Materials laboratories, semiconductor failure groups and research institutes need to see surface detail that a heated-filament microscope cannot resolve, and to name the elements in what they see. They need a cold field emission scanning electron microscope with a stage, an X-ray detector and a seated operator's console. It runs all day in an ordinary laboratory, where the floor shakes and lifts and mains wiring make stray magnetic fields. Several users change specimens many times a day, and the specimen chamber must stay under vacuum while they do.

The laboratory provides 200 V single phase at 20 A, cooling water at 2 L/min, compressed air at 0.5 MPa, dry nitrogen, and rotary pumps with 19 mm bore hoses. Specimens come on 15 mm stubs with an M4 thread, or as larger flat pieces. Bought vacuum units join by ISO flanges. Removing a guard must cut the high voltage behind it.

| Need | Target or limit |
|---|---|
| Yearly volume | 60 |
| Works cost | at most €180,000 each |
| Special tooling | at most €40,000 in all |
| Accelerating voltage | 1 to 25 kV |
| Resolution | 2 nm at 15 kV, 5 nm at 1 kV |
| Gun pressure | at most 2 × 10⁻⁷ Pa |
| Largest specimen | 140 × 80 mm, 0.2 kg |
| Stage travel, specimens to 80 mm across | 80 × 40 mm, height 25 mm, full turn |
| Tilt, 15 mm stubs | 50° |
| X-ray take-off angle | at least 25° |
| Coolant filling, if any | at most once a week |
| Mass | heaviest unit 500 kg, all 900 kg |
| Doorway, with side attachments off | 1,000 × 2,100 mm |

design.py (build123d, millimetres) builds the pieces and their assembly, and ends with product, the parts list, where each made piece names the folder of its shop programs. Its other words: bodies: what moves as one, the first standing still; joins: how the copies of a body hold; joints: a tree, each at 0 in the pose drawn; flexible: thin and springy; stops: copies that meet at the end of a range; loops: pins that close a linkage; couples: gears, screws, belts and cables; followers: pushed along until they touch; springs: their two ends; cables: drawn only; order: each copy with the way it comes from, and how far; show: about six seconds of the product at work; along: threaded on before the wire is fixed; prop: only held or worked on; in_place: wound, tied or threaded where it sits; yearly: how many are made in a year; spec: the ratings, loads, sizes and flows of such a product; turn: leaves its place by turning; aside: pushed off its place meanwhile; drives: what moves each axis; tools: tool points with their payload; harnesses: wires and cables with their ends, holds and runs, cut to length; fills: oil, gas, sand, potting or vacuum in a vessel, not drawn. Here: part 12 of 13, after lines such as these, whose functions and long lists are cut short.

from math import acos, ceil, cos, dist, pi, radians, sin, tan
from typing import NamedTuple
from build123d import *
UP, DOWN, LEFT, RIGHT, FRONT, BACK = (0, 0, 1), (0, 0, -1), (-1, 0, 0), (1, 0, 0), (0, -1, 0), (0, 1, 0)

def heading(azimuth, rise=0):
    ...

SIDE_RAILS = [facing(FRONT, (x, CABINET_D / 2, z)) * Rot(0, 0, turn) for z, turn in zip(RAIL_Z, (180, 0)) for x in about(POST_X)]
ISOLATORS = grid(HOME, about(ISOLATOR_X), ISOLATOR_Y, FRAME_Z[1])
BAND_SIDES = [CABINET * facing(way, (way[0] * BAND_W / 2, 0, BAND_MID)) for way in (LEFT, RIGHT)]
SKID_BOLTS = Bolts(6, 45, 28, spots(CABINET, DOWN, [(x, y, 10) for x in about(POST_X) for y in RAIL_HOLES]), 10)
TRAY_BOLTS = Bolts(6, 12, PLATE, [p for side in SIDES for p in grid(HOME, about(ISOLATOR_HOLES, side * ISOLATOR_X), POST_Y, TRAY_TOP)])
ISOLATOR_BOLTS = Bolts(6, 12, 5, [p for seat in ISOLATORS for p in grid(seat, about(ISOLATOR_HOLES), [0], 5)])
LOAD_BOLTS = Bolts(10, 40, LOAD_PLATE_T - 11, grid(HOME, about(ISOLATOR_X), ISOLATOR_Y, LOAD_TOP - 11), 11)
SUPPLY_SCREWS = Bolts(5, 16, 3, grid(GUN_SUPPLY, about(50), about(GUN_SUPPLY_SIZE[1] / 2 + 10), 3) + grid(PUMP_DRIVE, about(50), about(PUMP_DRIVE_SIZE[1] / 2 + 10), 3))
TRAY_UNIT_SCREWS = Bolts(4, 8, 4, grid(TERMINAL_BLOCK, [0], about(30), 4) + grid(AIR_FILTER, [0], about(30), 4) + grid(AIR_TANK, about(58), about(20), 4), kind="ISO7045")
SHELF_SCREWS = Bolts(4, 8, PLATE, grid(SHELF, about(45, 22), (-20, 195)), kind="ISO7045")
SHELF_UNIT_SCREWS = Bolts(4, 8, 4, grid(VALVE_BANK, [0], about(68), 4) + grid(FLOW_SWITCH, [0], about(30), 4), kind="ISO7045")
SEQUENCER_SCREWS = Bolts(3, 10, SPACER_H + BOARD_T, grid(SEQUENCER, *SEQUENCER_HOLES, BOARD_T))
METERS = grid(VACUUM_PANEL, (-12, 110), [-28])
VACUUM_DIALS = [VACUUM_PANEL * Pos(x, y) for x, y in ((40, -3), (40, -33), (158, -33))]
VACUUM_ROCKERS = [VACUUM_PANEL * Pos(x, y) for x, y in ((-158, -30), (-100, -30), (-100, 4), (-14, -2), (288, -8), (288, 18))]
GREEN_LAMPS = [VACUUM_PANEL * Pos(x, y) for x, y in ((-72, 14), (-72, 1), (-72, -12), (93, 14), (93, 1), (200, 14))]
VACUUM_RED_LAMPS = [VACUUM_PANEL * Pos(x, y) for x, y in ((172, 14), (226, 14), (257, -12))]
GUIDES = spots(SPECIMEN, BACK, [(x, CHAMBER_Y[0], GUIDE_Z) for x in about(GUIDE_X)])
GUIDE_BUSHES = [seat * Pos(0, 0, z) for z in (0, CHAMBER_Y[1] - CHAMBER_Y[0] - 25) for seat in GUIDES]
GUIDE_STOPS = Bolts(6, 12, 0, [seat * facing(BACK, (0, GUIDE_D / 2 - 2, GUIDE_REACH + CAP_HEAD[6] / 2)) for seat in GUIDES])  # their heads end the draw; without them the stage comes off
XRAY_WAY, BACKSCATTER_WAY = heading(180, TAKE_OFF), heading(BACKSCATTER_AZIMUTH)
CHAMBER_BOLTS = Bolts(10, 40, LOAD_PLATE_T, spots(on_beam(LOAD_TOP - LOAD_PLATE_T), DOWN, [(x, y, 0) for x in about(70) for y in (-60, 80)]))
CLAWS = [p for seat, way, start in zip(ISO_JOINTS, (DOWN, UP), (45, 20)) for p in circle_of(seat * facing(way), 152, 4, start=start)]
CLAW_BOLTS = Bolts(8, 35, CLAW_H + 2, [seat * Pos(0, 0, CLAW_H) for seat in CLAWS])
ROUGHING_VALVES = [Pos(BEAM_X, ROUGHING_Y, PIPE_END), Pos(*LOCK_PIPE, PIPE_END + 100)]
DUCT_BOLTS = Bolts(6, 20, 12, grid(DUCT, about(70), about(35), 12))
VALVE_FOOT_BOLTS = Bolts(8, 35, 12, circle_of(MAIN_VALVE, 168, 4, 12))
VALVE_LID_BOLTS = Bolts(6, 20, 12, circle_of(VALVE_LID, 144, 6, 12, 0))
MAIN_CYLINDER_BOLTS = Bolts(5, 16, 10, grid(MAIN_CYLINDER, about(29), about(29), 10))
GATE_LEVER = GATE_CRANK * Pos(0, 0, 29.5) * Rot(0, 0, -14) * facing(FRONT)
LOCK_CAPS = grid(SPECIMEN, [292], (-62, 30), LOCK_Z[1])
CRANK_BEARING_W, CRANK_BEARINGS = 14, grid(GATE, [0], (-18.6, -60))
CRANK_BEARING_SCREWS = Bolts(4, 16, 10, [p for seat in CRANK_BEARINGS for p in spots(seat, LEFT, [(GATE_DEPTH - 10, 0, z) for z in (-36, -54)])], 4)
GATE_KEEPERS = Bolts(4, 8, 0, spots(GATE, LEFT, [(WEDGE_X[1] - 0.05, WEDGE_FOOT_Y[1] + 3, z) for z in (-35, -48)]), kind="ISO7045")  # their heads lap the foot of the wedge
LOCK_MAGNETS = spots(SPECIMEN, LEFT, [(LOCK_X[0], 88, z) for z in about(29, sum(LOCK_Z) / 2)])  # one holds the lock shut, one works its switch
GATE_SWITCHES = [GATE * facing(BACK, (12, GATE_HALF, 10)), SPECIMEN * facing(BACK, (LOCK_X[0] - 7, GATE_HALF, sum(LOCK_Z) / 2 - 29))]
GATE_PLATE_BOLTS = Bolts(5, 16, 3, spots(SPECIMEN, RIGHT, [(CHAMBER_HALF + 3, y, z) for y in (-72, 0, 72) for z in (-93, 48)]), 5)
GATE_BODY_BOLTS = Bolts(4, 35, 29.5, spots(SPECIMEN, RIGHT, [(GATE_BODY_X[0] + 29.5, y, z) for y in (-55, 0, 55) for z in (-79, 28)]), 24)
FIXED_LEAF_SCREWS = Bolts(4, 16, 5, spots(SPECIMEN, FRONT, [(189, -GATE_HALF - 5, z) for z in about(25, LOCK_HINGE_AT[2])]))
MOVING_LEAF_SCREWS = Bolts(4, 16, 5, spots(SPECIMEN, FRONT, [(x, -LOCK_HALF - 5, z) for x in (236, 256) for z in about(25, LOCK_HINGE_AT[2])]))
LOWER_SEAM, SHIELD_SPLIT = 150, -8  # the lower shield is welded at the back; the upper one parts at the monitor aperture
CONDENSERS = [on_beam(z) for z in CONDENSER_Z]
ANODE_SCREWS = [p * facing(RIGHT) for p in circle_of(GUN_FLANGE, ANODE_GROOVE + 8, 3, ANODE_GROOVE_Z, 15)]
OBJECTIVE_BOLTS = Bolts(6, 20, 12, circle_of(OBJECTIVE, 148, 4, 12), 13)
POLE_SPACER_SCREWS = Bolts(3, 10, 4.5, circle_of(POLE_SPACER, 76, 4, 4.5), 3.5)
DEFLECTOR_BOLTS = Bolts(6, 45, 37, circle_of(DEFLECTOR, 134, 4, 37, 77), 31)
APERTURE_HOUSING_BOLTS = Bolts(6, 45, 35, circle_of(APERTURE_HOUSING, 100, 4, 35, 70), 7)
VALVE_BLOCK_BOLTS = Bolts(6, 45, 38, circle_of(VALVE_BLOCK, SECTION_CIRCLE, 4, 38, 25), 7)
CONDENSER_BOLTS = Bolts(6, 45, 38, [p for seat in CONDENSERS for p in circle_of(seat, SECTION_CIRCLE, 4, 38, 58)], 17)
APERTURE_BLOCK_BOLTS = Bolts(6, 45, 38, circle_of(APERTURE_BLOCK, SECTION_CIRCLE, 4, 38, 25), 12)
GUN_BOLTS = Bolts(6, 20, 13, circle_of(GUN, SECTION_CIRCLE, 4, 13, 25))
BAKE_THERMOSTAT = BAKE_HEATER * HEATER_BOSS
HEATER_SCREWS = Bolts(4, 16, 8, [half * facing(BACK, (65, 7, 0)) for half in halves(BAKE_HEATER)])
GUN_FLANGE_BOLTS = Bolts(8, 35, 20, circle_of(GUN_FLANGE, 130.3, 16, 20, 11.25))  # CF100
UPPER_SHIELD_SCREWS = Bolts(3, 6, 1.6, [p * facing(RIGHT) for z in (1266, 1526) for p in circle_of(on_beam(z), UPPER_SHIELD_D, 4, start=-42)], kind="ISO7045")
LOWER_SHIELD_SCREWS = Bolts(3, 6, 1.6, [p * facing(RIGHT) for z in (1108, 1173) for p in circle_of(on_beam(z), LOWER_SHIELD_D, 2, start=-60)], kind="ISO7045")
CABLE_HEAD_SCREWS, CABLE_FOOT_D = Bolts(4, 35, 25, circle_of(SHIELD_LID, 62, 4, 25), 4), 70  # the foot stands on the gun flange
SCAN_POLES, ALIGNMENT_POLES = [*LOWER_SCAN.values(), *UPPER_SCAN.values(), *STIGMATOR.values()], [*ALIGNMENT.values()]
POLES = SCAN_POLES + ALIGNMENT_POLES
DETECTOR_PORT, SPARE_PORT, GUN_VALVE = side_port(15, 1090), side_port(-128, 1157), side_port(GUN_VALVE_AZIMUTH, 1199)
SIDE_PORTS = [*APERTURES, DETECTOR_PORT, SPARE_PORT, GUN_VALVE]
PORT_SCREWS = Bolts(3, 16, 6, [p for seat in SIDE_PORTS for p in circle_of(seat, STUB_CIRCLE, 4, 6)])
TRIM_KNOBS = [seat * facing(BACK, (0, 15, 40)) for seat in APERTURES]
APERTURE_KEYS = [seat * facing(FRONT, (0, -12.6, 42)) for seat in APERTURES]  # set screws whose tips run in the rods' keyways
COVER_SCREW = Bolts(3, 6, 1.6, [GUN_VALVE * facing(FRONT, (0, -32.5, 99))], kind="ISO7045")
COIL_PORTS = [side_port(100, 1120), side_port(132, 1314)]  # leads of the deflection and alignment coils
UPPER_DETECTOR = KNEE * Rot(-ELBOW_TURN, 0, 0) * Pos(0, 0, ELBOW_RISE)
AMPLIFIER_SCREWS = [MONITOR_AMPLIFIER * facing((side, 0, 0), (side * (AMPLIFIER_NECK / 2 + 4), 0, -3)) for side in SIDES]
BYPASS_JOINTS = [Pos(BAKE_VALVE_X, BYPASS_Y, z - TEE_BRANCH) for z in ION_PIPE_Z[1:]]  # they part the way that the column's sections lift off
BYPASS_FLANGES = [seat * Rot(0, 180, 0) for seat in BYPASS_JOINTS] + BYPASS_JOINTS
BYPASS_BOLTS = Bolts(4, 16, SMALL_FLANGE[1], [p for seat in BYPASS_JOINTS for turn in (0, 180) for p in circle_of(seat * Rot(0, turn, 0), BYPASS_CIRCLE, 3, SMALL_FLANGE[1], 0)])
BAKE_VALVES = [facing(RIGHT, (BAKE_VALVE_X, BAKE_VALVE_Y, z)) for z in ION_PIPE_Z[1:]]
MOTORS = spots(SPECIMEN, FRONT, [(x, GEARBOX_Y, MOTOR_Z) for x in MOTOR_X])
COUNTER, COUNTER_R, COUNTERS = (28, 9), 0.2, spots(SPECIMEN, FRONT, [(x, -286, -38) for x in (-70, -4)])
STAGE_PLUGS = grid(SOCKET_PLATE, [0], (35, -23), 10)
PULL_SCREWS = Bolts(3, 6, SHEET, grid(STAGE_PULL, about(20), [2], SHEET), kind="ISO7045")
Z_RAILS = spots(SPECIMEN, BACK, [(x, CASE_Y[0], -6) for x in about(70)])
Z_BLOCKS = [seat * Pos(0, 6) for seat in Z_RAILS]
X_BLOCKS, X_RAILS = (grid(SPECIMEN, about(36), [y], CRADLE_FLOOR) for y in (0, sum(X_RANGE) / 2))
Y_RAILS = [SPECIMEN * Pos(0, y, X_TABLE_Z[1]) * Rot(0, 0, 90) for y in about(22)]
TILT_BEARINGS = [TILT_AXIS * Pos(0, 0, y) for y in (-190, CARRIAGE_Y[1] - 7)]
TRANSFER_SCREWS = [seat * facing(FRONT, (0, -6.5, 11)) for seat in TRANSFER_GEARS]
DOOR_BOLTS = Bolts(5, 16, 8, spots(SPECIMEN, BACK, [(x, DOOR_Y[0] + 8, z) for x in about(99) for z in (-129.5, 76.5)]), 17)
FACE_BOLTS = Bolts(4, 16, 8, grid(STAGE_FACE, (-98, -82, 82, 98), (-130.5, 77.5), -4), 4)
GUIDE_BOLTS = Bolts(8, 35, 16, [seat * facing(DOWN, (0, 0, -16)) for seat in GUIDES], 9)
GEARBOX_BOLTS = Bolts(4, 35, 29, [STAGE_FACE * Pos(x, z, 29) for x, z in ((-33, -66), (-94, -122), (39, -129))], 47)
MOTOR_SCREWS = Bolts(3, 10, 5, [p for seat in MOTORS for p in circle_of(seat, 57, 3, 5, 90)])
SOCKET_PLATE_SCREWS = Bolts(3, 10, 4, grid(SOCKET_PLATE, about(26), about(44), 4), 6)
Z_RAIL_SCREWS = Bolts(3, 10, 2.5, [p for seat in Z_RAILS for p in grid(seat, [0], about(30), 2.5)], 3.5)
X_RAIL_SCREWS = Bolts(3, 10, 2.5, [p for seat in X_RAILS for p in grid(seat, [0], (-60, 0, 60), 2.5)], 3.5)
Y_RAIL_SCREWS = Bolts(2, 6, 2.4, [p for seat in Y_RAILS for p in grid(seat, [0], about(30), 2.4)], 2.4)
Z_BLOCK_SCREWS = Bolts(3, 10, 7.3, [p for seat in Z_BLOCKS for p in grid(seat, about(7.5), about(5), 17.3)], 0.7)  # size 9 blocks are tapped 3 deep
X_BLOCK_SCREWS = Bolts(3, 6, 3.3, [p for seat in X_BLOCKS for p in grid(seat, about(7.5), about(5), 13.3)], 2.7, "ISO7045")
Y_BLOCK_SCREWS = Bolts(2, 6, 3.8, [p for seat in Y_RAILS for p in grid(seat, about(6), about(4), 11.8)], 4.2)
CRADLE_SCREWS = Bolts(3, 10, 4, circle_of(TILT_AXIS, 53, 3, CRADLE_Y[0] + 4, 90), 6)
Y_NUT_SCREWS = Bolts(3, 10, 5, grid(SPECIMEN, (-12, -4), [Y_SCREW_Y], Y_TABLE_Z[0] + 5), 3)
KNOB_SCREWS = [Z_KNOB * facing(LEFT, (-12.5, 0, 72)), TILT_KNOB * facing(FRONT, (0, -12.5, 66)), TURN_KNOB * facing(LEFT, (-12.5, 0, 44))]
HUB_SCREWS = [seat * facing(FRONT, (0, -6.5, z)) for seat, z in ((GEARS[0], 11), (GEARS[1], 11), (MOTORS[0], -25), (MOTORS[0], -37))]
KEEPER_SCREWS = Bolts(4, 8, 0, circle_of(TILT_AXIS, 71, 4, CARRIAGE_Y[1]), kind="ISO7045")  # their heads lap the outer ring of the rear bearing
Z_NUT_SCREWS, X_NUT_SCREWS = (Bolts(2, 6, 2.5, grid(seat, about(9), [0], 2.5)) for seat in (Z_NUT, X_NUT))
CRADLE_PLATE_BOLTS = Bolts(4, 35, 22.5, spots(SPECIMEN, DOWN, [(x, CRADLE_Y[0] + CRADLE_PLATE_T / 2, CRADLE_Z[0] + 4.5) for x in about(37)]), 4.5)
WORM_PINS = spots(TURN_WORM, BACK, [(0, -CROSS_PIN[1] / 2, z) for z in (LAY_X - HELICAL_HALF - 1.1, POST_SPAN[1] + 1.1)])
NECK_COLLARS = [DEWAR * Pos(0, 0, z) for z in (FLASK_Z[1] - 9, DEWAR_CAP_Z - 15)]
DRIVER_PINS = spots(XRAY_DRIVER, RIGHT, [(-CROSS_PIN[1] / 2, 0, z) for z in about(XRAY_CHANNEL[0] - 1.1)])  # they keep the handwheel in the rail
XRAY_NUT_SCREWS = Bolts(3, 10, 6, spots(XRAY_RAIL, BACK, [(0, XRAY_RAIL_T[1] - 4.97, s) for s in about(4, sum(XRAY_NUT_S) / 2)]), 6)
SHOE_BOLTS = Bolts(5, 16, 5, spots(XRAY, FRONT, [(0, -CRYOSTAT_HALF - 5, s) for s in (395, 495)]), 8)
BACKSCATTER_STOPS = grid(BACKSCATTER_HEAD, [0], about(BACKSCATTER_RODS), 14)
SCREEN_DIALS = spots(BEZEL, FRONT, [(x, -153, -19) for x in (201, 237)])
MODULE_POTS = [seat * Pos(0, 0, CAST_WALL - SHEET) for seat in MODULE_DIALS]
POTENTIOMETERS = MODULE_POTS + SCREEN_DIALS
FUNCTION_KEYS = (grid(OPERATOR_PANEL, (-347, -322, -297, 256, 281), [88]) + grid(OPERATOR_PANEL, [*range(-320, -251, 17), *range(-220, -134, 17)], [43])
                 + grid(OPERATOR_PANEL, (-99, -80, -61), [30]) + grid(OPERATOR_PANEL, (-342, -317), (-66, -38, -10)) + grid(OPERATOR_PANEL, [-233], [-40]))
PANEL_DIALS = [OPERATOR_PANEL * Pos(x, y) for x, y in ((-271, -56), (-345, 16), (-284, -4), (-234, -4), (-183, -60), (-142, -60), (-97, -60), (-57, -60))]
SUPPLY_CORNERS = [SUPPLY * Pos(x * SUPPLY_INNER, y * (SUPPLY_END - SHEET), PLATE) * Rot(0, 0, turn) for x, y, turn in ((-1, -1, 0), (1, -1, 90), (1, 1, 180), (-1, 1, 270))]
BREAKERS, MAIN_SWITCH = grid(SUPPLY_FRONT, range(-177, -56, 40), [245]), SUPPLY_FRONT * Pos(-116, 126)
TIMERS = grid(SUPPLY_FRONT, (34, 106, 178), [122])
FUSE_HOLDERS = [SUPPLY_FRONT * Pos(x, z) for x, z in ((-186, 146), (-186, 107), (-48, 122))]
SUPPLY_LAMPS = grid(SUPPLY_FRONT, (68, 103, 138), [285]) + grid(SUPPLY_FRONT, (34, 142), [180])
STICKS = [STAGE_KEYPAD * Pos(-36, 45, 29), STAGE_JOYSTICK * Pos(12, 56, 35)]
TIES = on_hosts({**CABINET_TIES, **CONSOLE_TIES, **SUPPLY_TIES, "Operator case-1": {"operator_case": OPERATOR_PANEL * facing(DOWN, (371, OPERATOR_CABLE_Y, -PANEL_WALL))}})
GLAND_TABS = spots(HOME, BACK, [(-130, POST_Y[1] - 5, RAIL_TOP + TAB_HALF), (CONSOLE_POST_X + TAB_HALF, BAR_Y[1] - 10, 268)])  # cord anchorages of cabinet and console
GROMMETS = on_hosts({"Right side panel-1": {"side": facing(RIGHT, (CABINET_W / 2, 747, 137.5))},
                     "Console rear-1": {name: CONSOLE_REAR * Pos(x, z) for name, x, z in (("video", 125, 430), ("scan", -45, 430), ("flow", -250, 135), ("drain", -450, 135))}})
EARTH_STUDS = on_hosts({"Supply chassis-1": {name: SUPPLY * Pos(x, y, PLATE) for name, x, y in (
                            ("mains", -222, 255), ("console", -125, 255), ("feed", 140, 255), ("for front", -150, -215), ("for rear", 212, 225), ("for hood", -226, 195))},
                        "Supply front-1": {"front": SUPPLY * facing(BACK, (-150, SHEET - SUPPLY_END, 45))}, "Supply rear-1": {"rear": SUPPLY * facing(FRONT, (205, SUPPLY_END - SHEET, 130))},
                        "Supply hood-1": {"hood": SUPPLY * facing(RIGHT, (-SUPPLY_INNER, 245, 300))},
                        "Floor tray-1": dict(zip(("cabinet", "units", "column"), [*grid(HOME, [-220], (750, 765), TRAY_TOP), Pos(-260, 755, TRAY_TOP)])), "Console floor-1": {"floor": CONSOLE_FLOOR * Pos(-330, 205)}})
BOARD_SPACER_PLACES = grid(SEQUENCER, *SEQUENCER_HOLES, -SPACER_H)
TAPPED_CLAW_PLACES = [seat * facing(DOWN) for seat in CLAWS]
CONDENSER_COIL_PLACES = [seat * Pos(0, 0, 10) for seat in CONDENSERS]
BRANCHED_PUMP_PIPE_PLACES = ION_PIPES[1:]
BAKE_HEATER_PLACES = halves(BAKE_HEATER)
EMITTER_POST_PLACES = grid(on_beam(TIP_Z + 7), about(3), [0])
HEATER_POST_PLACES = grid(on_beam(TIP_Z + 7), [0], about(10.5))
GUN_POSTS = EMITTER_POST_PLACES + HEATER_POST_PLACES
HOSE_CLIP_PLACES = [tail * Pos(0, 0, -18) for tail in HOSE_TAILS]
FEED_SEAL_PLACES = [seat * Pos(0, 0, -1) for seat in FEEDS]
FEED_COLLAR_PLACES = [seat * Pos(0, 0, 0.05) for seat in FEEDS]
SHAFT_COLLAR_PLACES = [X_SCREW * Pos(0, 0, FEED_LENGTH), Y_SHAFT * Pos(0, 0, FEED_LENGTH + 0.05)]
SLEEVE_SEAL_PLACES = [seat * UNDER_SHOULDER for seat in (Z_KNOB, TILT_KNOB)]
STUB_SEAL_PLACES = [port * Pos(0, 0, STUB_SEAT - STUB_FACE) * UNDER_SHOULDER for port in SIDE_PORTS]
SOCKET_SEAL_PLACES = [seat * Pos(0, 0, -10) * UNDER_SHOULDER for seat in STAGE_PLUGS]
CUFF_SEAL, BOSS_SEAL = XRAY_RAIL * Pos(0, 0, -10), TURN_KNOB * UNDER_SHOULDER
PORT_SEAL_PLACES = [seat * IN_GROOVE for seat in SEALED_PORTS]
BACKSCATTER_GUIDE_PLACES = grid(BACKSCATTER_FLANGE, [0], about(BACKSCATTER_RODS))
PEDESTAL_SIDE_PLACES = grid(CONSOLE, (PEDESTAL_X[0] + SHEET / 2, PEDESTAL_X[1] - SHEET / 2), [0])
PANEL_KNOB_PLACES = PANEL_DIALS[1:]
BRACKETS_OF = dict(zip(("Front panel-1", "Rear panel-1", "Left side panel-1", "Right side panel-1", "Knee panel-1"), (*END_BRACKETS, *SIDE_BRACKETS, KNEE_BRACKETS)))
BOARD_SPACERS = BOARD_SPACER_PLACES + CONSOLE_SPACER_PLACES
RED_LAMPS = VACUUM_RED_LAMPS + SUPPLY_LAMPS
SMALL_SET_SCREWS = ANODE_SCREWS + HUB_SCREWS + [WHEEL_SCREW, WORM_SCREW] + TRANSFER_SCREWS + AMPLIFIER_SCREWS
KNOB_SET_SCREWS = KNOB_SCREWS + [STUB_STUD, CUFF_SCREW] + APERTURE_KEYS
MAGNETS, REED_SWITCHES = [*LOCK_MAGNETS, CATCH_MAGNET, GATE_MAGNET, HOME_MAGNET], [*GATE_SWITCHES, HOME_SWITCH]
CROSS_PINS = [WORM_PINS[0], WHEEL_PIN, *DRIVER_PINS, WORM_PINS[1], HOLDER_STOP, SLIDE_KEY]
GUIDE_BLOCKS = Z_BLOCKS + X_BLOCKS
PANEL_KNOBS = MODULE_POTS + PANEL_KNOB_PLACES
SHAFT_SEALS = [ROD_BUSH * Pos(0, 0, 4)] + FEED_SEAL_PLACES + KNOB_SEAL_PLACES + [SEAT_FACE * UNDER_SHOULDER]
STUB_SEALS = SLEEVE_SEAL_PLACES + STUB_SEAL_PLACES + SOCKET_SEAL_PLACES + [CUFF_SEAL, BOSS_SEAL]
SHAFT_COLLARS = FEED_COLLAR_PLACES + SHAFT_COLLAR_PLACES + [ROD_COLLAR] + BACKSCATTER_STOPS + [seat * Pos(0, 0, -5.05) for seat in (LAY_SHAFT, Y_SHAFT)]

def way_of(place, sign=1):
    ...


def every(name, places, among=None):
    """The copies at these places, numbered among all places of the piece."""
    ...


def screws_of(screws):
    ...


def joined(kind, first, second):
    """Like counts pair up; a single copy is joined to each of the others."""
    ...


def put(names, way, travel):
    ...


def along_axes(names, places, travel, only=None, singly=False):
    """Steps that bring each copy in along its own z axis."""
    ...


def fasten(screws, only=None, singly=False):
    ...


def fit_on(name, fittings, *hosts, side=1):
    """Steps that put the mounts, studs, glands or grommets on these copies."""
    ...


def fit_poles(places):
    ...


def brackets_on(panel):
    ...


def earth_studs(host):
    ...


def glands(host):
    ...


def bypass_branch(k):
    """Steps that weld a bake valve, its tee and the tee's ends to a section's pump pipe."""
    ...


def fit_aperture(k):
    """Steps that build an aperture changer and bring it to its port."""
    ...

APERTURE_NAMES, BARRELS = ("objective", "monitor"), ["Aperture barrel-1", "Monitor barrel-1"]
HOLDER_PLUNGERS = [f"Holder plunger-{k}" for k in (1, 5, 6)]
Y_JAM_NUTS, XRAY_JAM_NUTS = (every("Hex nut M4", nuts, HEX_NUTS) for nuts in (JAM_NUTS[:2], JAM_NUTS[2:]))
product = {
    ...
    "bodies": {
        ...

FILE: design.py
        "turntable": ["Turntable bearing inner-1", "Turntable-1", "Specimen holder-1", *HOLDER_PLUNGERS, "Specimen stub-1", "Rotation wheel-1", "Cross pin-2", "Cross pin-6", "Knob set screw-4"],
        "rotation worm": ["Rotation worm-1", "Spring washer-2"],
        "cross shaft": ["Rotation worm shaft-1", "Helical follower-1", *every("Cross pin", WORM_PINS, CROSS_PINS)],
        "helical driver": ["Helical driver-1"],
        "lay shaft": ["Lay shaft-1", "Shaft collar-8", "Transfer gear-2", "Small set screw-11"],
        "rotation stub": ["Rotation shaft-2", "Transfer gear-1", "Small set screw-10"],
        "tilt knob": ["Tilt worm-1", "Tilt shaft-1", "Tilt thimble-1", "Knob set screw-2", "Small set screw-9"],
        "z knob": ["Z screw-1", "Z thimble-1", "Knob set screw-1"],
        "rotation knob": ["Rotation shaft-1", "Rotation knob-1", "Knob set screw-3"],
        "y motor": ["Spur gear-1", "Small set screw-4", "Stage motor shaft-2"],
        "objective aperture": ["Aperture rod-1", "Aperture strip-1"],
        "monitor aperture": ["Aperture rod-2", "Aperture strip-2", "Strip insulator-1"],
        **{f"{name} {body}": [f"{piece}-{k}"] for k, name in enumerate(APERTURE_NAMES, 1) for body, piece in (("knob", "Aperture knob"), ("centring", "Centring screw"))},
        "gun valve slide": ["Gun valve rod-1", "Gun valve slide-1"],
        "x-ray handwheel": ["Helical driver-3", "X ray handwheel-1", *every("Cross pin", DRIVER_PINS, CROSS_PINS)],
        "x-ray screw": ["X ray screw-1", "Helical follower-3", *XRAY_JAM_NUTS],
        "x-ray lock": ["Thumb screw-2"],
        "x-ray detector": ["Cryostat-1", "Probe tube-1", "X ray bellows-1", "Dewar neck-1", "Dewar bottom-1", "Flask body-1", "Flask end-2", "Flask end-1", "Cold stem-1",
            "Fill neck-1", "Dewar top-1", "Dewar shell-1", "Cold finger-1", "X ray crystal-1", "X ray window-1", "X ray preamplifier-1", "X ray shoe-1",
            "Finger support-1", "X ray nut-1", *screws_of(XRAY_NUT_SCREWS), *screws_of(SHOE_BOLTS), "Level sensor-1", "Dewar cap-1",
                           *every("Neck collar", NECK_COLLARS), "Superinsulation-1", "Seal off valve-1", "Socket seal-6"],
        "backscatter detector": ["Backscatter head-1", "Backscatter tube-1", "Backscatter scintillator-1", "Backscatter can-1",
            "Backscatter plug-1", "Thumb screw-1"],
    },
    "joins": [
        *[[f"Cross rail-{rail}", f"Frame post-{post}", "weld"] for rail, posts in {1: (1, 2), 2: (3, 4), 3: (1, 2), 4: (3, 4)}.items() for post in posts],
        *[[f"Side rail-{rail}", f"Frame post-{post}", "weld"] for rail, posts in {1: (1, 4), 2: (2, 3), 3: (1, 4), 4: (2, 3)}.items() for post in posts],
        *[[f"Cross rail-{beam}", f"Side rail-{rail}", "weld"] for beam in (5, 6) for rail in (3, 4)],
        ["Base tie-1", "Cross rail-1", "weld"],
        ["Base tie-1", "Cross rail-2", "weld"],
        ["X ray port-1", "Chamber-1", "weld"],
        ["Backscatter port-1", "Chamber-1", "weld"],
        ["Vent pipe-1", "Chamber-1", "solder"],  # silver-brazed with a torch
        *joined("press", every("Guide bush", GUIDE_BUSHES), ["Chamber-1"]),
        ["Vent valve-1", "Vent pipe-1", "crimp"],  # by the ferrule of its compression socket
        ["Pump spool-1", "Main valve body-1", "weld"],
        ["Spool flange-1", "Pump spool-1", "weld"],
        ["Pump duct-1", "Main valve body-1", "weld"],
        ["Duct flange-1", "Pump duct-1", "weld"],
        ["Roughing pipe-1", "Pump duct-1", "weld"],
        ["Penning gauge-1", "Pump duct-1", "weld"],
        *[[half, flange, "clamp"] for half in ("Foreline clamp-1", "Foreline clamp jaw-1") for flange in ("Foreline valve-1", "Turbo pump-1")],
        ["Objective coil-1", "Objective pole-1", "glue"],
        ["Scan former-1", "Deflector housing-1", "glue"],
        ["Damper band-1", "Damper jacket-1", "clamp"],
        ["Liner tube-2", "Scan former-1", "glue"],
        ["Coil liner-1", "Gun chamber-1", "braze"],
        *joined("glue", every("Ferrite core", SCAN_POLES, POLES), ["Scan former-1"]),
        *joined("glue", every("Ferrite core", ALIGNMENT_POLES, POLES), ["Alignment former-1"]),
        *joined("glue", every("Deflection coil", POLES), every("Ferrite core", POLES)),
        *joined("glue", every("Condenser coil", CONDENSER_COIL_PLACES), every("Condenser yoke", CONDENSERS)),
        ["Liner tube-1", "Condenser yoke-1", "glue"],
        ["Ion pump pipe-1", "Valve block-1", "weld"],
        ["Ion pump pipe-1", "Ion pump flange-1", "weld"],
        ["Branched pump pipe-1", "Aperture block-1", "weld"],
        ["Branched pump pipe-1", "Ion pump flange-2", "weld"],
        ["Branched pump pipe-2", "Gun chamber-1", "weld"],
        ["Branched pump pipe-2", "Ion pump flange-3", "weld"],
        *joined("clamp", every("Bake heater", BAKE_HEATER_PLACES), ["Gun chamber-1"]),
        *joined("braze", ["Insulator sleeve-1"], ["Gun flange-1", "Gun insulator-1"]),
        *joined("braze", every("Emitter post", GUN_POSTS), ["Gun insulator-1"]),
        *joined("weld", ["Emitter-1"], every("Emitter post", EMITTER_POST_PLACES)),
        *joined("weld", ["Anode heater-1"], every("Emitter post", HEATER_POST_PLACES, GUN_POSTS)),
        ["Airlock pipe-1", "Gate body-1", "weld"],
        ["Hinge pin-1", "Fixed hinge leaf-1", "press"],
        ["Airlock window-1", "Airlock box-1", "glue"],
        ["Rod bush-1", "Airlock window-1", "glue"],
        *joined("crimp", every("Roughing valve", ROUGHING_VALVES), ["Roughing pipe-1", "Airlock pipe-1"]),  # by the ferrules of their compression sockets
        ["Roughing hose-1", "Roughing valve-1", "press"],
        ["Airlock hose-1", "Roughing valve-2", "press"],
        ["Foreline hose-1", "Foreline valve-1", "press"],
        ["Hose clip-1", "Roughing hose-1", "clamp"],
        ["Hose clip-2", "Airlock hose-1", "clamp"],
        ["Hose clip-3", "Foreline hose-1", "clamp"],
        ["Shaft collar-1", "X feed shaft-1", "press"],
        ["Shaft collar-2", "Y feed shaft-1", "press"],
        *joined("press", every("Tilt bearing outer", TILT_BEARINGS), ["Z carriage-1"]),
        *joined("press", every("Tilt bearing inner", TILT_BEARINGS), ["Tilt spindle-1"]),
        ["Turntable bearing outer-1", "Y table-1", "press"],
        ["Turntable bearing inner-1", "Turntable-1", "press"],
        ["Rotation wheel-1", "Turntable-1", "press"],
        *joined("press", every("Cross pin", WORM_PINS, CROSS_PINS), ["Rotation worm shaft-1"]),
        ["Shaft collar-8", "Lay shaft-1", "press"],
        *joined("press", ["Cross pin-2"], ["Rotation wheel-1", "Turntable-1"]),
        ["Shaft collar-3", "X screw-1", "press"],
        *joined("press", ["Shaft collar-4", "Shaft collar-9"], ["Y drive shaft-1"]),
        ["Shaft collar-5", "Exchange rod-1", "press"],
        *joined("press", every("Shaft collar", BACKSCATTER_STOPS, SHAFT_COLLARS), every("Backscatter guide", BACKSCATTER_GUIDE_PLACES)),
        *joined("glue", every("Knob set screw", APERTURE_KEYS, KNOB_SET_SCREWS), BARRELS),  # thread locker
        ["Knob set screw-4", "Specimen holder-1", "glue"],  # the stub's stud is locked with vacuum epoxy
        *joined("glue", every("Catch magnet", MAGNETS), ["Airlock box-1", "Airlock box-1", "Gate body-1", "Gate-1", "Z carriage-1"]),
        ["Gun valve seat-1", "Valve block-1", "weld"],
        *joined("press", ["Cross pin-6", "Cross pin-7"], ["Turntable-1", "Valve block-1"]),
        *[[bracket, panel, "weld"] for panel in BRACKETS_OF for bracket in brackets_on(panel)],
        ["Alignment former-1", "Aperture block-1", "glue"],
        *joined("glue", every("Position counter", COUNTERS), ["Gearbox-1"]),
        ["Rating plate-1", "Stage face-1", "glue"],
        ["Aperture strip-1", "Aperture rod-1", "braze"],
        *joined("glue", ["Strip insulator-1"], ["Aperture strip-2", "Aperture rod-2"]),  # bakeable ceramic cement
        ["Scintillator-1", "Inner light guide-1", "glue"],
        ["Inner light guide-1", "Upper light guide-1", "glue"],
        ["Scintillator-2", "Lower light guide-1", "glue"],
        ["Upper light guide-1", "Detector tube-1", "glue"],
        ["Lower light guide-1", "Detector tube-2", "glue"],
        *joined("weld", every("Bake valve", BAKE_VALVES), every("Branched pump pipe", BRANCHED_PUMP_PIPE_PLACES)),
        *joined("weld", every("Bake valve", BAKE_VALVES), every("Bypass tee", BYPASS_JOINTS)),
        *joined("weld", every("Bypass flange", BYPASS_FLANGES), ["Bypass tee-1", "Bypass tee-2", "Bypass pipe-1", "Bypass tee-1"]),
        ["Bypass pipe-1", "Pump duct-1", "weld"],
        ["Bypass plug-1", "Bypass tee-2", "weld"],
        ["Pump stand-1", "Stand foot-1", "weld"],
        *[[f"{piece}-{k}", f"{side} housing shell-1", "weld"] for k, side in ((1, "Left"), (2, "Right")) for piece in ("Housing lid", "Side mesh", "Cheek mesh")],
        ["Cable guide-1", "Housing lid-2", "glue"],
        ["Probe tube-1", "Cryostat-1", "weld"],
        ["X ray bellows-1", "Cryostat-1", "weld"],  # its other end is welded to the cuff, which stands still
        *joined("snap", ["Duct seal-2", "Door seal-1", "Slot seal-2", "Airlock seal-1"], ["Main valve disc-1", "Stage door-1", "Gate plate-1", "Gate body-1"]),
        ["Dewar neck-1", "Cryostat-1", "weld"],
        ["Dewar bottom-1", "Dewar neck-1", "weld"],
        ["Dewar shell-1", "Dewar bottom-1", "weld"],
        ["Dewar top-1", "Dewar shell-1", "weld"],
        ["Flask end-1", "Flask body-1", "weld"],
        ["Flask end-2", "Flask body-1", "weld"],
        ["Cold stem-1", "Flask end-2", "braze"],
        ["Cold finger-1", "Cold stem-1", "solder"],
        *joined("weld", every("Neck collar", NECK_COLLARS), ["Flask end-1", "Dewar top-1"]),
        *joined("glue", ["Fill neck-1"], every("Neck collar", NECK_COLLARS)),  # filled cryogenic epoxy
        ["Superinsulation-1", "Flask body-1", "glue"],
        ["Seal off valve-1", "Cryostat-1", "weld"],
        *joined("glue", ["X ray crystal-1", "Finger support-1"], ["Cold finger-1"]),
        ["X ray window-1", "Probe tube-1", "glue"],
        ["X ray scale-1", "X ray rail-1", "glue"],
        ["Backscatter tube-1", "Backscatter head-1", "glue"],
        ["Backscatter scintillator-1", "Backscatter tube-1", "glue"],
        *joined("press", every("Cross pin", DRIVER_PINS, CROSS_PINS), ["X ray handwheel-1"]),
        ["Dewar cap-1", "Dewar top-1", "rests"],
        ["Level sensor-1", "Dewar cap-1", "press"],
        *joined("snap", every("Vacuum meter", METERS), ["Vacuum panel-1"]),
        *joined("snap", every("Vacuum rocker", VACUUM_ROCKERS), ["Vacuum panel-1"]),
        ["Green button-1", "Vacuum panel-1", "snap"],
        ["Air button-1", "Vacuum panel-1", "snap"],
        *joined("snap", every("Green lamp", GREEN_LAMPS), ["Vacuum panel-1"]),
        *joined("snap", every("Red lamp", VACUUM_RED_LAMPS, RED_LAMPS), ["Vacuum panel-1"]),
        *joined("press", every("Selector knob", VACUUM_DIALS), every("Gauge selector", VACUUM_DIALS)),
        *joined("solder", ["Vacuum board-1"], [*every("Vacuum meter", METERS), *every("Vacuum rocker", VACUUM_ROCKERS), *every("Green lamp", GREEN_LAMPS),
                                               *every("Red lamp", VACUUM_RED_LAMPS, RED_LAMPS), *every("Gauge selector", VACUUM_DIALS), "Green button-1", "Air button-1"]),
        *joined("rests", ["Table top-1"], every("Band side", BAND_SIDES)),
        *[[rail, f"Console post-{post}", "weld"] for rail, posts in {"Long rail-4": (1, 3), "Long rail-3": (1, 3), "Long rail-1": (1, 3), "Long rail-5": (2, 4), "Long rail-2": (2, 4)}.items() for post in posts],
        *[[f"End rail-{rail}", f"Console post-{post}", "weld"] for rail, posts in {1: (1, 2), 2: (3, 4), 3: (1, 2), 4: (3, 4)}.items() for post in posts],
        ["Desk arm-1", "Long rail-1", "weld"],
        *joined("weld", ["Foot nut-1", "Foot nut-3", "Foot nut-5", "Foot nut-7"], ["Long rail-4"]),
        *joined("weld", ["Foot nut-2", "Foot nut-4", "Foot nut-6", "Foot nut-8"], ["Long rail-5"]),
        *joined("weld", every("Pedestal side", PEDESTAL_SIDE_PLACES), ["Pedestal back-1"]),
        *joined("weld", every("Pedestal side", PEDESTAL_SIDE_PLACES), ["Pedestal front-1"]),
        ["Screen filter-1", "Fascia-1", "glue"],
        *joined("press", every("Screen knob", SCREEN_DIALS), every("Potentiometer", SCREEN_DIALS, POTENTIOMETERS)),
        *joined("press", every("Panel knob", MODULE_POTS, PANEL_KNOBS), every("Potentiometer", MODULE_POTS, POTENTIOMETERS)),
        ["Green button-2", "Signal module-1", "snap"],
        ["Keyboard bed-1", "Operator case-1", "snap"],
        ["Keypad bed-1", "Operator case-1", "snap"],
        ["Status display-1", "Operator case-1", "snap"],
        *joined("snap", every("Function key", FUNCTION_KEYS), ["Operator case-1"]),
        ["Magnification knob-1", "Panel encoder-1", "press"],
        ["Keyboard keys-1", "Keyboard bed-1", "press"],
        *joined("press", every("Panel knob", PANEL_KNOB_PLACES, PANEL_KNOBS), ["Panel encoder-2", "Panel encoder-3", "Panel encoder-4", "Panel encoder-5", "Panel encoder-6", "Panel encoder-7", "Panel encoder-8"]),
        *joined("solder", ["Operator board-1"], [*every("Function key", FUNCTION_KEYS), *every("Panel encoder", PANEL_DIALS), "Keyboard bed-1", "Keypad bed-1", "Status display-1"]),
        ["Operator case-1", "Desk-1", "rests"],
        *joined("weld", every("Supply corner", SUPPLY_CORNERS), ["Supply chassis-1"]),
        *joined("snap", every("Breaker", BREAKERS), ["Supply front-1"]),
        ["Main breaker-1", "Supply front-1", "snap"],
        *joined("snap", every("Timer", TIMERS), ["Supply front-1"]),
        *joined("snap", every("Fuse holder", FUSE_HOLDERS), ["Supply front-1"]),
        *joined("snap", every("Red lamp", SUPPLY_LAMPS, RED_LAMPS), ["Supply front-1"]),
        ["Monitor-1", "Console lid-1", "rests"],
        ["Motor controller-1", "Console lid-1", "rests"],
        ["Detector amplifier-1", "Console lid-1", "rests"],
        ["Manual cover-1", "Motor controller-1", "rests"],
        ["Stage keypad-1", "Desk-1", "rests"],
        ["Stage joystick-1", "Desk-1", "rests"],
        *joined("press", every("Joystick handle", STICKS), ["Stage keypad-1", "Stage joystick-1"]),
        ["Scan interface-1", "Analyser tower-1", "rests"],
        ["Computer keyboard-1", "Scan interface-1", "rests"],
        ["Mouse-1", "Analyser tower-1", "rests"],
        ["Spare tubing-1", "Table top-1", "rests"],
        ["Hose rest-1", "Cross rail-2", "weld"],
        *joined("weld", every("Gland tab", GLAND_TABS), ["Cross rail-2", "Console post-2"]),

        *[[copy, host, kind] for name, fittings, kind in (("Tie mount", TIES, "glue"), ("Grommet", GROMMETS, "snap"), ("Earth stud", EARTH_STUDS, "press"))
          for copy, (host, _) in zip(every(name, fittings), fittings.values())],
    ],
    "order": [
        {"group": "frame", "steps": [
            {"put": ["Cross rail-1"]},
            put(["Frame post-1", "Frame post-2"], UP, 100),
            put(every("Side rail", SIDE_RAILS), BACK, 100),
            put(["Base tie-1"], BACK, 100),
            put(["Cross rail-3", "Cross rail-5", "Cross rail-6"], UP, 100),
            put(["Frame post-3", "Frame post-4"], BACK, 100),
            put(["Cross rail-2", "Cross rail-4"], BACK, 100),
            put(["Hose rest-1", "Gland tab-1"], UP, 100),
        ]},
        {"put": ["@frame"]},
        put(["Skid-1"], DOWN, 100),
        put(["Skid-2"], DOWN, 100),
        *fasten(SKID_BOLTS),
        *fit_on("Tie mount", TIES, "Cross rail-2", "Base tie-1", "Frame post-3", "Cross rail-5"),
        *glands("Gland tab-1"),
        {"group": "left tray", "steps": [{"put": ["Floor tray-1"]}, *earth_studs("Floor tray-1")]},
        put(["@left tray"], FRONT, 100),
        put(["Floor tray-2"], FRONT, 100),
        *fasten(TRAY_BOLTS),
        put(["Gun supply-1"], LEFT, 100),
        put(["Gun plug-1"], RIGHT, 120),
        put(["Turbo pump drive-1"], RIGHT, 100),
        *fasten(SUPPLY_SCREWS),
        put(["Terminal block-1"], BACK, 100),
        put(["Air filter regulator-1"], FRONT, 100),
        {"put": ["Air reservoir-1"], "path": [(0, 0, 15), (0, -200, 0)]},
        *fasten(TRAY_UNIT_SCREWS, singly=True),
        {"group": "shelf", "steps": [
            {"put": ["Shelf-1"]},
            put(every("Board spacer", BOARD_SPACER_PLACES, BOARD_SPACERS), UP, 100),
            put(["Sequencer board-1"], UP, 100),
            *fasten(SEQUENCER_SCREWS),
            put(["Solenoid valve bank-1"], UP, 100),
            put(["Water flow switch-1"], UP, 100),
            *fasten(SHELF_UNIT_SCREWS),
        ]},
        {"put": ["@shelf"], "path": [(0, 0, 5), (0, 560, 0)]},
        *fasten(SHELF_SCREWS),
        put(every("Isolator", ISOLATORS), UP, 100),
        *fasten(ISOLATOR_BOLTS),
        put(["Load plate-1"], UP, 100),
        *fasten(LOAD_BOLTS),
        {"group": "chamber", "steps": [
            {"put": ["Chamber-1"]},
            put(["X ray port-1"], XRAY_WAY, 100),
            put(["Backscatter port-1"], BACKSCATTER_WAY, 100),
            put(["Vent pipe-1"], LEFT, 100),
            put(["Guide bush-1", "Guide bush-2"], FRONT, 100),
            put(["Guide bush-3", "Guide bush-4"], BACK, 100),
        ]},
        put(["@chamber"], UP, 100),
        *fasten(CHAMBER_BOLTS),
        put(["Vent valve-1"], UP, 100),
        put(["Duct seal-1"], BACK, 100),
        {"group": "main valve", "steps": [
            {"put": ["Main valve body-1"]},
            put(["Pump spool-1"], DOWN, 100),
            put(["Spool flange-1"], DOWN, 100),
            put(["Pump duct-1"], FRONT, 100),
            put(["Duct flange-1"], FRONT, 100),
            put(["Roughing pipe-1"], DOWN, 100),
            put(["Penning gauge-1"], LEFT, 100),
            put(["Bypass pipe-1"], RIGHT, 100),
            put(["Bypass flange-3"], UP, 100),
        ]},
        {"put": ["@main valve"], "path": [(0, 3, 0), (0, 0, 700)]},
        *fasten(DUCT_BOLTS),
        *fasten(VALVE_FOOT_BOLTS),
        put(["Lens seal-1"], UP, 100),
        {"group": "main valve head", "steps": [
            {"put": ["Main valve lid-1"]},
            put(["Socket seal-5"], UP, 100),
            put(["Main cylinder-1", "Main cylinder rod-1"], UP, 100),
            *fasten(MAIN_CYLINDER_BOLTS),
            put(["Main valve disc-1"], DOWN, 100),
            put(["Duct seal-2"], DOWN, 100),
        ]},
        put(["@main valve head"], UP, 100),
        *fasten(VALVE_LID_BOLTS),
        {"put": ["Centring ring-1"], "path": [(0, 0, -20), (0, 400, 0)]},
        {"group": "damper", "steps": [{"put": ["Pump damper-1", "Damper jacket-1"]}, put(["Damper band-1"], DOWN, 100)]},
        {"put": ["@damper"], "path": [(0, 0, -20), (0, 400, 0)]},
        *along_axes(every("Plain claw", CLAWS), CLAWS, 5, (1, 2, 3, 4), singly=True),
        *along_axes(every("Tapped claw", TAPPED_CLAW_PLACES), TAPPED_CLAW_PLACES, 5, (1, 2, 3, 4), singly=True),
        *fasten(CLAW_BOLTS, (1, 2, 3, 4), singly=True),
        {"put": ["Centring ring-2"], "path": [(0, 0, -45), (0, 400, 0)]},
        {"put": ["Turbo pump-1"], "path": [(0, 0, -20), (0, 400, 0)]},
        *along_axes(every("Plain claw", CLAWS), CLAWS, 5, (5, 6, 7, 8), singly=True),
        *along_axes(every("Tapped claw", TAPPED_CLAW_PLACES), TAPPED_CLAW_PLACES, 5, (5, 6, 7, 8), singly=True),
        *fasten(CLAW_BOLTS, (5, 6, 7, 8), singly=True),
        {"put": ["Foreline ring-1"], "path": [(6, 0, 0), (0, 300, 0)]},
        {"put": ["Foreline valve-1"], "path": [(3, 0, 0), (0, 300, 0)]},
        put(["Foreline clamp-1"], DOWN, 60),
        put(["Foreline clamp jaw-1"], UP, 60),
        put(["Lens seal-2"], UP, 100),
        put(["Objective yoke-1"], UP, 100),
        *fasten(OBJECTIVE_BOLTS),
        {"group": "pole spacer", "steps": [
            {"put": ["Pole spacer-1"]},
            put(["Column seal-4"], DOWN, 100),
            put(["Pole seal-1"], UP, 100),
        ]},
        put(["@pole spacer"], UP, 100),
        *fasten(POLE_SPACER_SCREWS),
        {"group": "objective pole", "steps": [
            {"put": ["Objective pole-1"]},
            put(["Objective coil-1"], DOWN, 100),
        ]},
        put(["@objective pole"], UP, 100),
        put(["Column seal-5"], UP, 100),
        {"group": "deflector", "steps": [
            {"put": ["Deflector housing-1"]},
            put(["Stem seal-6"], UP, 100),
            {"group": "scan coils", "steps": [{"put": ["Scan former-1"]}, put(["Liner tube-2"], UP, 100), *fit_poles(SCAN_POLES)]},
            put(["@scan coils"], UP, 100),
            put(["Coil socket-1"], way_of(COIL_PORTS[0]), 40),
        ]},
        put(["@deflector"], UP, 100),
        *fasten(DEFLECTOR_BOLTS),
        {"group": "aperture housing", "steps": [{"put": ["Aperture housing-1"]}, put(["Stem seal-7"], DOWN, 100)]},
        put(["@aperture housing"], UP, 100),
        *fasten(APERTURE_HOUSING_BOLTS),
        put(["Lower shield-1"], UP, 100),
        *fasten(LOWER_SHIELD_SCREWS),
        put(["Column seal-1"], UP, 100),
        {"group": "valve block", "steps": [
            {"put": ["Valve block-1"]},
            put(["Gun valve seat-1"], DOWN, 100),
            put(["Cross pin-7"], UP, 40),
            put(["Ion pump pipe-1"], BACK, 100),
            put(["Ion pump flange-1"], BACK, 100),
            put(["Shaft seal-7"], way_of(GUN_VALVE), 100),
        ]},
        put(["@valve block"], UP, 100),
        *fasten(VALVE_BLOCK_BOLTS),
        put(["Column seal-2"], UP, 100),
        put(["Condenser yoke-1"], UP, 100),
        *fasten(CONDENSER_BOLTS, (1, 2, 3, 4)),
        put(["Condenser coil-1"], UP, 100),
        put(["Stem seal-4"], UP, 100),
        put(["Condenser cap-1"], UP, 100),
        put(["Stem seal-5"], UP, 100),
        put(["Liner tube-1"], UP, 100),
        put(["Column seal-3"], UP, 100),
        {"group": "aperture block", "steps": [
            {"put": ["Aperture block-1"]},
            put(["Branched pump pipe-1"], BACK, 100),
            put(["Ion pump flange-2"], BACK, 100),
            *bypass_branch(1),
            put(["Stem seal-8"], UP, 100),
            {"group": "alignment coils", "steps": [{"put": ["Alignment former-1"]}, *fit_poles(ALIGNMENT_POLES)]},
            put(["@alignment coils"], UP, 100),
            put(["Coil socket-2"], way_of(COIL_PORTS[1]), 40),
        ]},
        put(["Bypass gasket-1"], UP, 30),
        put(["@aperture block"], UP, 100),
        *fasten(APERTURE_BLOCK_BOLTS),
        *fasten(BYPASS_BOLTS, range(1, 7), singly=True),
        put(["Condenser yoke-2"], UP, 100),
        *fasten(CONDENSER_BOLTS, (5, 6, 7, 8)),
        put(["Condenser coil-2"], UP, 100),
        put(["Condenser cap-2"], UP, 100),
        {"group": "gun chamber", "steps": [
            {"put": ["Gun chamber-1"]},
            put(["Coil liner-1"], DOWN, 100),
            put(["Branched pump pipe-2"], BACK, 100),
            put(["Ion pump flange-3"], BACK, 100),
            *bypass_branch(2),
            put(["Acceleration anode-1"], UP, 100),
        ]},
        put(["Bypass gasket-2"], UP, 30),
        put(["@gun chamber"], UP, 100),
        *fasten(GUN_BOLTS, singly=True),
        *fasten(BYPASS_BOLTS, range(7, 13), singly=True),
        put(["Bake heater-1"], BACK, 100),
        put(["Bake heater-2"], FRONT, 100),
        *fasten(HEATER_SCREWS),
        put(["Bake thermostat-1"], way_of(BAKE_THERMOSTAT), 20),
        put(["Gun gasket-1"], UP, 100),
        {"group": "gun", "steps": [
            {"put": ["Gun flange-1"]},
            put(["Insulator sleeve-1"], DOWN, 100),
            put(["Gun insulator-1"], DOWN, 100),
            put(every("Emitter post", GUN_POSTS), DOWN, 100),
            put(["Emitter-1"], DOWN, 100),
            put(["Anode heater-1"], DOWN, 100),
            put(["Extraction anode-1"], DOWN, 100),
            *along_axes(every("Small set screw", ANODE_SCREWS, SMALL_SET_SCREWS), ANODE_SCREWS, 40),
        ]},
        put(["@gun"], UP, 100),
        *fasten(GUN_FLANGE_BOLTS),
        put(["Shield lid-1"], UP, 100),
        put(["Upper shield-1"], heading(SHIELD_SPLIT - 90), 100),
        put(["Rear upper shield-1"], UP, 300),
        *fasten(UPPER_SHIELD_SCREWS),
        put(["Cable head-1"], UP, 100),
        *fasten(CABLE_HEAD_SCREWS),
        put(["Slot seal-1"], RIGHT, 100),
        put(["Gate plate-1"], RIGHT, 100),
        *fasten(GATE_PLATE_BOLTS),
        put(["Slot seal-2"], RIGHT, 100),
        put(["Gate body seal-1"], RIGHT, 100),
        {"group": "gate valve", "steps": [
            {"put": ["Gate body-1"]},
            put(["Airlock pipe-1"], DOWN, 100),
            put(["Stem seal-1"], FRONT, 100),
            put(every("Crank bearing", CRANK_BEARINGS), LEFT, 60),
            {"put": ["Gate crank-1"], "path": [(0, 81, 0), (-60, 0, 0)], "aside": {"Crank bearing-1": [0, -38, 0], "Crank bearing-2": [0, -11, 0]}},
            *fasten(GATE_KEEPERS),
            {"group": "gate", "steps": [
                {"put": ["Gate-1"]},
                put(["Catch magnet-4"], BACK, 100),
                {"group": "gate wedge", "steps": [{"put": ["Gate wedge-1"]}, put(["Aperture spring-3"], UP, 40)]},
                put(["@gate wedge"], BACK, 110),
            ]},
            {**put(["@gate"], LEFT, 100), "aside": {copy: [0, -17, 0] for copy in ("Gate crank-1", "Crank bearing-1")}},
            *fasten(CRANK_BEARING_SCREWS),
            put(["Catch magnet-3"], RIGHT, 100),
            put(every("Reed switch", GATE_SWITCHES), BACK, 100),
            put(["Stem seal-11"], BACK, 100),
            put(["Lock vent valve-1"], BACK, 100),
            put(["Fixed hinge leaf-1"], FRONT, 100),
            *fasten(FIXED_LEAF_SCREWS),
            put(["Gate knob-1"], FRONT, 100),
            put(["Gate lever-1"], way_of(GATE_LEVER), 100),
        ]},
        {"put": ["@gate valve"], "path": [(3, 0, 0), (0, 0, 1100)]},
        *fasten(GATE_BODY_BOLTS),
        put(["Airlock seal-1"], RIGHT, 100),
        {"group": "airlock", "steps": [
            {"put": ["Airlock box-1"]},
            put(every("Catch magnet", LOCK_MAGNETS), LEFT, 100),
            {"group": "window", "steps": [
                {"put": ["Airlock window-1"]},
                put(["Rod bush-1"], RIGHT, 100),
                put(["Shaft seal-1"], RIGHT, 100),
                put(["Exchange rod-1"], LEFT, 300),
                put(["Shaft collar-5"], LEFT, 100),
                put(["Holder plunger-2"], UP, 100),
            ]},
            put(["@window"], RIGHT, 100),
            put(["Rod ball-1"], RIGHT, 100),
            put(["Rod stay-1"], RIGHT, 100),
            put(["Socket seal-3", "Socket seal-4"], UP, 100),
            put(every("Port cap", LOCK_CAPS), UP, 100),
            put(["Moving hinge leaf-1"], FRONT, 100),
            *fasten(MOVING_LEAF_SCREWS),
        ]},
        put(["@airlock"], RIGHT, 100),
        put(["Hinge pin-1"], UP, 100),
        {"put": every("Roughing valve", ROUGHING_VALVES), "path": [(0, 0, -50), (0, -600, 0)]},
        put(every("Hose clip", HOSE_CLIP_PLACES), DOWN, 100),
        {"put": ["Roughing hose-1"], "in_place": "threaded"},
        {"put": ["Airlock hose-1"], "in_place": "threaded"},
        {"put": ["Foreline hose-1"], "in_place": "threaded"},
        {"group": "stage", "steps": [
            {"put": ["Stage face-1"]},
            put(every("Shaft seal", FEED_SEAL_PLACES, SHAFT_SEALS), FRONT, 100),
            put(["X feed shaft-1"], BACK, 100),
            put(["Y feed shaft-1"], BACK, 100),
            put(every("Shaft collar", FEED_COLLAR_PLACES, SHAFT_COLLARS), FRONT, 100),
            put([*every("Z rail", Z_RAILS), *every("Guide block", Z_BLOCKS, GUIDE_BLOCKS)], BACK, 100),
            *fasten(Z_RAIL_SCREWS),
            {"group": "z carriage", "steps": [
                {"put": ["Z carriage-1"]},
                put(["Lead nut-1"], UP, 100),
                *fasten(Z_NUT_SCREWS),
                put(["Catch magnet-5"], LEFT, 100),
                put(["Tilt bearing outer-1", "Tilt bearing inner-1"], BACK, 100),
                put(["Bearing spacer-1"], BACK, 100),
                put(["Tilt bearing outer-2", "Tilt bearing inner-2"], BACK, 100),
                *fasten(KEEPER_SCREWS),
                put(["Tilt spindle-1"], BACK, 100),
                put(["Tilt wheel-1"], FRONT, 100),
                put(["Small set screw-8"], UP, 100),
            ]},
            put(["@z carriage"], BACK, 100),
            *fasten(Z_BLOCK_SCREWS),
            {"group": "cradle", "steps": [
                {"put": ["Tilt cradle-1"]},
                put(["Cradle plate-1"], UP, 100),
                *fasten(CRADLE_PLATE_BOLTS),
                put([*every("X rail", X_RAILS), *every("Guide block", X_BLOCKS, GUIDE_BLOCKS)], UP, 100),
                *fasten(X_RAIL_SCREWS),
                {"group": "x table", "steps": [
                    {"put": ["X table-1"]},
                    {"put": ["Lead nut-2"], "path": [(0, 15, 0), (0, 0, -40)]},
                    *fasten(X_NUT_SCREWS),
                    put(["Helical follower-2"], UP, 100),
                    put(["Y nut-1"], UP, 100),
                    put(["Y screw-1"], LEFT, 100),
                    *[put([nut], RIGHT, 40) for nut in Y_JAM_NUTS],
                    put(["Helical driver-2"], DOWN, 100),
                ]},
                put(["@x table"], UP, 100),
                *fasten(X_BLOCK_SCREWS),
                {"group": "x screw", "steps": [{"put": ["X screw-1"]}, put(["Spring washer-1"], FRONT, 180)]},
                put(["@x screw"], BACK, 180),
                put(["Y drive shaft-1"], BACK, 190),
                put(["Shaft collar-9"], BACK, 100),
                put(every("Shaft collar", SHAFT_COLLAR_PLACES, SHAFT_COLLARS), FRONT, 100),
                put([*every("Y rail", Y_RAILS), *every("Y block", Y_RAILS)], UP, 100),
                *fasten(Y_RAIL_SCREWS),
                {"group": "y table", "steps": [
                    {"put": ["Y table-1"]},
                    put(["Turntable bearing outer-1", "Turntable bearing inner-1"], UP, 100),
                ]},
                put(["@y table"], UP, 100),
                *fasten(Y_BLOCK_SCREWS),
                *fasten(Y_NUT_SCREWS),
                put(["Helical driver-1"], UP, 100),
                put(["Transfer gear-2"], LEFT, 100),
                {"group": "lay shaft", "steps": [{"put": ["Lay shaft-1"]}, put(["Shaft collar-8"], FRONT, 20)]},
                put(["@lay shaft"], FRONT, 180),
                put(["Small set screw-11"], way_of(TRANSFER_SCREWS[1]), 100),
                {"group": "rotation worm", "steps": [{"put": ["Rotation worm-1"]}, put(["Spring washer-2"], RIGHT, 10)]},
                put(["@rotation worm"], UP, 100),
                put(["Helical follower-1"], UP, 100),
                put(["Rotation worm shaft-1"], LEFT, 110),
                put(every("Cross pin", WORM_PINS, CROSS_PINS), UP, 100),
                put(["Rotation shaft-2"], FRONT, 100),
            ]},
            put(["@cradle"], BACK, 100),
            *fasten(CRADLE_SCREWS),
            {"put": ["Transfer gear-1"], "path": [(0, 30, 0), (0, 0, 100)]},
            put(["Small set screw-10"], way_of(TRANSFER_SCREWS[0]), 100),
            {"group": "turntable", "steps": [
                {"put": ["Turntable-1"]},
                put(["Cross pin-6"], UP, 20),
                put(["Specimen holder-1"], RIGHT, 100),
                put(HOLDER_PLUNGERS, DOWN, 100),
                put(["Knob set screw-4"], UP, 100),
                put(["Specimen stub-1"], UP, 100),
                put(["Rotation wheel-1"], DOWN, 100),
                put(["Cross pin-2"], DOWN, 100),
            ]},
            put(["@turntable"], UP, 100),
            put(["Tilt worm-1"], RIGHT, 100),
            {"group": "stage case", "steps": [
                {"put": ["Stage case-1"]},
                put(["Case seal-1"], FRONT, 100),
                put(["Case seal-2"], BACK, 100),
                put(["Stage door-1"], BACK, 100),
                *fasten(DOOR_BOLTS),
                put(["Door seal-1"], BACK, 100),
            ]},
            put(["@stage case"], BACK, 100),
            *fasten(FACE_BOLTS),
            put(["Z screw-1"], UP, 100),
            put(["Tilt shaft-1"], UP, 100),
            put(["Small set screw-9"], RIGHT, 100),
            put(every("Stub seal", SLEEVE_SEAL_PLACES, STUB_SEALS), UP, 100),
            put(every("Stub seal", [BOSS_SEAL], STUB_SEALS), FRONT, 100),
            {"group": "z sleeve", "steps": [
                {"put": ["Knob sleeve-1"]},
                put(["Shaft seal-4"], DOWN, 100),
            ]},
            put(["@z sleeve"], UP, 100),
            {"group": "tilt sleeve", "steps": [
                {"put": ["Knob sleeve-2"]},
                put(["Shaft seal-5"], DOWN, 100),
            ]},
            put(["@tilt sleeve"], UP, 100),
            put(["Z thimble-1"], UP, 100),
            put(["Tilt thimble-1"], UP, 100),
            {"group": "rotation feed", "steps": [
                {"put": ["Rotation boss-1"]},
                put(["Shaft seal-6"], FRONT, 100),
                put(["Rotation shaft-1"], BACK, 100),
                put(["Rotation knob-1"], FRONT, 100),
            ]},
            put(["@rotation feed"], FRONT, 100),
            *along_axes(every("Knob set screw", KNOB_SCREWS), KNOB_SCREWS, 40),
            put(["Spur gear-2"], FRONT, 100),
            put(["Small set screw-5"], way_of(HUB_SCREWS[1]), 100),
            put(["Shaft coupling-1"], FRONT, 100),
            put(["Small set screw-7"], DOWN, 100),
            {"group": "gearbox", "steps": [
                {"put": ["Gearbox-1"]},
                put([*every("Stage motor", MOTORS), *every("Stage motor shaft", MOTORS)], FRONT, 100),
                *fasten(MOTOR_SCREWS),
                put(["Spur gear-1"], BACK, 100),
                put(["Small set screw-4"], DOWN, 100),
                put(every("Position counter", COUNTERS), FRONT, 100),
                put(["Stage pull-1"], FRONT, 100),
                *fasten(PULL_SCREWS),
            ]},
            put(["@gearbox"], FRONT, 100),
            *fasten(GEARBOX_BOLTS),
            put(["Small set screw-6"], DOWN, 100),
            put(["Rating plate-1"], FRONT, 100),
            put(every("Stub seal", SOCKET_SEAL_PLACES, STUB_SEALS), RIGHT, 100),
            put(["Socket plate-1"], RIGHT, 100),
            *fasten(SOCKET_PLATE_SCREWS),
            put(["Socket seal-1", "Socket seal-2"], RIGHT, 100),
            put([*every("Stage socket", STAGE_PLUGS), *every("Stage plug", STAGE_PLUGS)], RIGHT, 100),
            put(["Stem seal-10"], LEFT, 100),
            put(["Earth post-1"], LEFT, 100),
            put(["Reed switch-3"], LEFT, 100),
        ]},
        put(["@stage"], FRONT, 100),
        put(every("Guide rod", GUIDES), BACK, 100),
        *fasten(GUIDE_BOLTS),
        *fasten(GUIDE_STOPS),
        *along_axes(every("Stub seal", STUB_SEAL_PLACES, STUB_SEALS), STUB_SEAL_PLACES, 40),
        *[step for k, port in enumerate(SIDE_PORTS, 1) for step in (
            {"group": f"stub {k}", "steps": [{"put": [f"Port stub-{k}"]}, put([f"Port ring-{k}"], way_of(port, -1), 50)]}, put([f"@stub {k}"], way_of(port), 40))],
        *along_axes(every("Port seal", PORT_SEAL_PLACES), PORT_SEAL_PLACES[:-1], 40),
        put(["Port blank-1"], way_of(SPARE_PORT), 100),
        *fit_aperture(1),
        *fit_aperture(2),
        {"group": "gun valve", "steps": [
            {"put": ["Gun valve cylinder-1", "Gun valve rod-1"]},
            put(["Gun valve slide-1"], way_of(GUN_VALVE, -1), 100),
        ]},
        put(["@gun valve"], way_of(GUN_VALVE), 100),
        {"group": "upper detector", "steps": [
            {"put": ["Detector elbow-1"]},
            put(["Inner light guide-1"], way_of(DETECTOR_PORT, -1), 100),
            put(["Upper light guide-1"], way_of(UPPER_DETECTOR), 100),
            put(["Scintillator-1"], way_of(DETECTOR_PORT, -1), 100),
        ]},
        put(["@upper detector"], way_of(DETECTOR_PORT), 100),
        *fasten(PORT_SCREWS, singly=True),
        put(["Gun valve cover-1"], way_of(GUN_VALVE), 100),
        *fasten(COVER_SCREW),
        put(every("Trim knob", TRIM_KNOBS), UP, 100),
        put(["Stem seal-9"], UP, 100),
        put(["Monitor amplifier-1"], UP, 100),
        *along_axes(every("Small set screw", AMPLIFIER_SCREWS, SMALL_SET_SCREWS), AMPLIFIER_SCREWS, 15),
